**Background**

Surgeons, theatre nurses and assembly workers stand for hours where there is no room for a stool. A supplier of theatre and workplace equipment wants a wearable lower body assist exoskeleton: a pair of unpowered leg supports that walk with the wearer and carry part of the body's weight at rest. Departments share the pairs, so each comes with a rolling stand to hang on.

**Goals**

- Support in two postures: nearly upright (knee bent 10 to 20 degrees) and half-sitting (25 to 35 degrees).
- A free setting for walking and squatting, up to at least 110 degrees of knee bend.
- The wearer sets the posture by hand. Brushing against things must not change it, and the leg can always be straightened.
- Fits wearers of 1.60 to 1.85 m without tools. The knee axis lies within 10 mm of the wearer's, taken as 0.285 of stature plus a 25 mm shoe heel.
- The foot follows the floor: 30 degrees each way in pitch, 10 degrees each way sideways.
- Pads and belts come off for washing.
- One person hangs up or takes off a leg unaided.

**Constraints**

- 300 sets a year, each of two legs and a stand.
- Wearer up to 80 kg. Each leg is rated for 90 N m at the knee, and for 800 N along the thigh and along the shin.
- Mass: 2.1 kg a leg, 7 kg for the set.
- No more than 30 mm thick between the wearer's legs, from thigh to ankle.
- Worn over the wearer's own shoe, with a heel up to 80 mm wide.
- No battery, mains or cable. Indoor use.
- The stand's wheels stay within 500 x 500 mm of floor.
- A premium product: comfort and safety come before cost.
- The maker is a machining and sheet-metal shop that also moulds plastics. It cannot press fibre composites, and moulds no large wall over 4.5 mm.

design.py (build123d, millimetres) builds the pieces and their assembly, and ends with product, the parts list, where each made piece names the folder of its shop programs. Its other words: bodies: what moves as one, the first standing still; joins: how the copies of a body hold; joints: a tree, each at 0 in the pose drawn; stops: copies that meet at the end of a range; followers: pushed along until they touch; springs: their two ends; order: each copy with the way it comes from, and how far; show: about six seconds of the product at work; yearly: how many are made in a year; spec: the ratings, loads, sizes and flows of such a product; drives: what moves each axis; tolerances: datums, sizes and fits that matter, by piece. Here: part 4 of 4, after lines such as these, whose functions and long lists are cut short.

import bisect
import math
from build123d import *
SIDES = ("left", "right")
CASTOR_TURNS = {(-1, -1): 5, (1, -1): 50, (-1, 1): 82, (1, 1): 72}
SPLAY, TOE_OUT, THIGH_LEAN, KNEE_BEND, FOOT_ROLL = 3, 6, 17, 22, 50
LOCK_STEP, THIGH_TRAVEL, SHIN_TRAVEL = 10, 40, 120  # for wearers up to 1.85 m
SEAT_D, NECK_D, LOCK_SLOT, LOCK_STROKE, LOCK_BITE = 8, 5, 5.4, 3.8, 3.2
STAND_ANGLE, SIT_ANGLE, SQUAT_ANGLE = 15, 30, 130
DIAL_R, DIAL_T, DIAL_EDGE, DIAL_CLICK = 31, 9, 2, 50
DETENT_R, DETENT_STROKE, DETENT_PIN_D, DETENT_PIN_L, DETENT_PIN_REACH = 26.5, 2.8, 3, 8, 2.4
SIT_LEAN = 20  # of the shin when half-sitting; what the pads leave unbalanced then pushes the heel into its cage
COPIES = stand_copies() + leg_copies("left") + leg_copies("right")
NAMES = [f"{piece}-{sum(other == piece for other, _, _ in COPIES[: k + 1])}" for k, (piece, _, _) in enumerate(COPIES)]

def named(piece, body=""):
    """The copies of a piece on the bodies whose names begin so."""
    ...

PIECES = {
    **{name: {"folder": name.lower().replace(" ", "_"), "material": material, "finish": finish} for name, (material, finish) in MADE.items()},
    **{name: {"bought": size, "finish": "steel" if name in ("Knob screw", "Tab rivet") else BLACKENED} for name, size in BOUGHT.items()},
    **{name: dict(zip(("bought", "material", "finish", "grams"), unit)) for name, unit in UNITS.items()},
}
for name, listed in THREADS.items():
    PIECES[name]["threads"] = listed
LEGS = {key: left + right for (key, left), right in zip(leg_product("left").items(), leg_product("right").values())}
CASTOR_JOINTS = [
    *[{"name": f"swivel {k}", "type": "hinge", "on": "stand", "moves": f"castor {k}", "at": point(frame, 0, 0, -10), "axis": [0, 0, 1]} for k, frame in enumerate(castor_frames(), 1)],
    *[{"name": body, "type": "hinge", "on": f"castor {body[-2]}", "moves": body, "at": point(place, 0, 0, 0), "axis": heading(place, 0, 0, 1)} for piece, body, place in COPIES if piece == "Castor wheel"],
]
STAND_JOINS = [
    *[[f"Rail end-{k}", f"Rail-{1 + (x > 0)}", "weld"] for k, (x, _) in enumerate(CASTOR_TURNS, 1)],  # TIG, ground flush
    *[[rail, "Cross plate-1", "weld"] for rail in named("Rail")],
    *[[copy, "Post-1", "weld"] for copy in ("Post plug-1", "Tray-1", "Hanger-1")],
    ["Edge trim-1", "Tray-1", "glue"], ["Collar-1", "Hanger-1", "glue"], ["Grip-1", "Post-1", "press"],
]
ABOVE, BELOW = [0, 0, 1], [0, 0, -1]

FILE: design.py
STAND_ORDER = [
    {"put": ["Cross plate-1"]},
    *[{"put": [rail], "from": [x, 0, 0], "travel": 30} for rail, x in zip(named("Rail"), (-1, 1))],
    *[{"put": [f"Rail end-{k}"], "from": [0, y, 0], "travel": 30} for k, (_, y) in enumerate(CASTOR_TURNS, 1)],
    {"group": "mast", "steps": [{"put": ["Post-1"]}, {"put": ["Post plug-1"], "from": BELOW, "travel": 30}, {"put": ["Tray-1"], "from": ABOVE, "travel": 440}, {"put": ["Hanger-1"], "from": ABOVE, "travel": 180}]},
    {"put": ["@mast"], "from": ABOVE, "travel": 30},
    {"put": ["Post screw-1"], "from": BELOW, "travel": 30},
    *[{"put": [f"Castor stem-{k}", f"Castor body-{k}", *named("Castor wheel", f"wheel {k}")], "from": BELOW, "travel": 30} for k in range(1, 5)],
    {"put": ["Edge trim-1"], "in_place": "wound"},
    {"put": ["Left cradle-1", "Right cradle-1"], "from": ABOVE, "travel": 20},
    {"put": named("Cradle screw"), "from": ABOVE, "travel": 20},
    {"put": ["Collar-1"], "from": ABOVE, "travel": 150},
    {"put": ["Grip-1"], "from": ABOVE, "travel": 100},
]


def both(**moves):
    return {f"{hand} {name.replace('_', ' ')}": value for hand in SIDES for name, value in moves.items()}


product = {
    "name": "FX wearable chair, size M, on its stand",
    "yearly": 300,
    "pieces": PIECES,
    "bodies": {body: [name for name, (_, owner, _) in zip(NAMES, COPIES) if owner == body] for _, body, _ in COPIES},
    "joins": STAND_JOINS + LEGS["joins"],
    "joints": LEGS["joints"] + CASTOR_JOINTS,
    "stops": LEGS["stops"],
    "followers": LEGS["followers"],
    "springs": LEGS["springs"],
    # It is wholly passive: no supply, motor, brake, sensor, board or cable.
    "drives": [],
    "order": STAND_ORDER + LEGS["order"],
    # Before a knee is built, its two cheeks are screwed dry to the guide's tongue, a 5 H7 reamer is run through both dowel holes, and the three stay a set
    "tolerances": {"together": [[f"{layer} cheek", f"{own} shin guide"] for own in ("Left", "Right") for layer in ("Outer", "Inner")]},
    "show": [
        {"move": both(ankle_roll=-FOOT_ROLL, thigh_lock=LOCK_STROKE, shin_lock=LOCK_STROKE), "seconds": 0.6},  # soles level, buttons pressed
        {"move": both(thigh_length=2 * LOCK_STEP, shin_length=7 * LOCK_STEP), "seconds": 0.6},  # let out for a taller wearer
        {"move": both(thigh_lock=0, shin_lock=0), "seconds": 0.2},
        {"move": {"left knee": 45, "left ankle pitch": 15, "right knee": -18, "right ankle pitch": -12}, "seconds": 0.7},  # free mode: two steps and a squat
        {"move": {"left knee": -18, "left ankle pitch": -12, "right knee": 45, "right ankle pitch": 15}, "seconds": 0.7},
        {"move": both(knee=85, ankle_pitch=-30), "seconds": 0.9},
        {"move": both(knee=-15, ankle_pitch=0, detent=DETENT_STROKE), "seconds": 0.9},
        {"move": both(dial=-2 * DIAL_CLICK), "seconds": 0.5},  # standing mode
        {"move": both(knee=STAND_ANGLE - KNEE_BEND, ankle_pitch=-10, detent=0), "seconds": 0.4},
        {"move": both(knee=-12, detent=DETENT_STROKE), "seconds": 0.2},  # off the stop, to change the mode
        {"move": both(dial=-DIAL_CLICK), "seconds": 0.3},  # half-sitting mode
        {"move": both(knee=SIT_ANGLE - KNEE_BEND, ankle_pitch=-SIT_LEAN, detent=0), "seconds": 0.6},
    ],
    "spec": {"grams": 2 * 2100 + 2800, "loads": LEGS["loads"]},
}
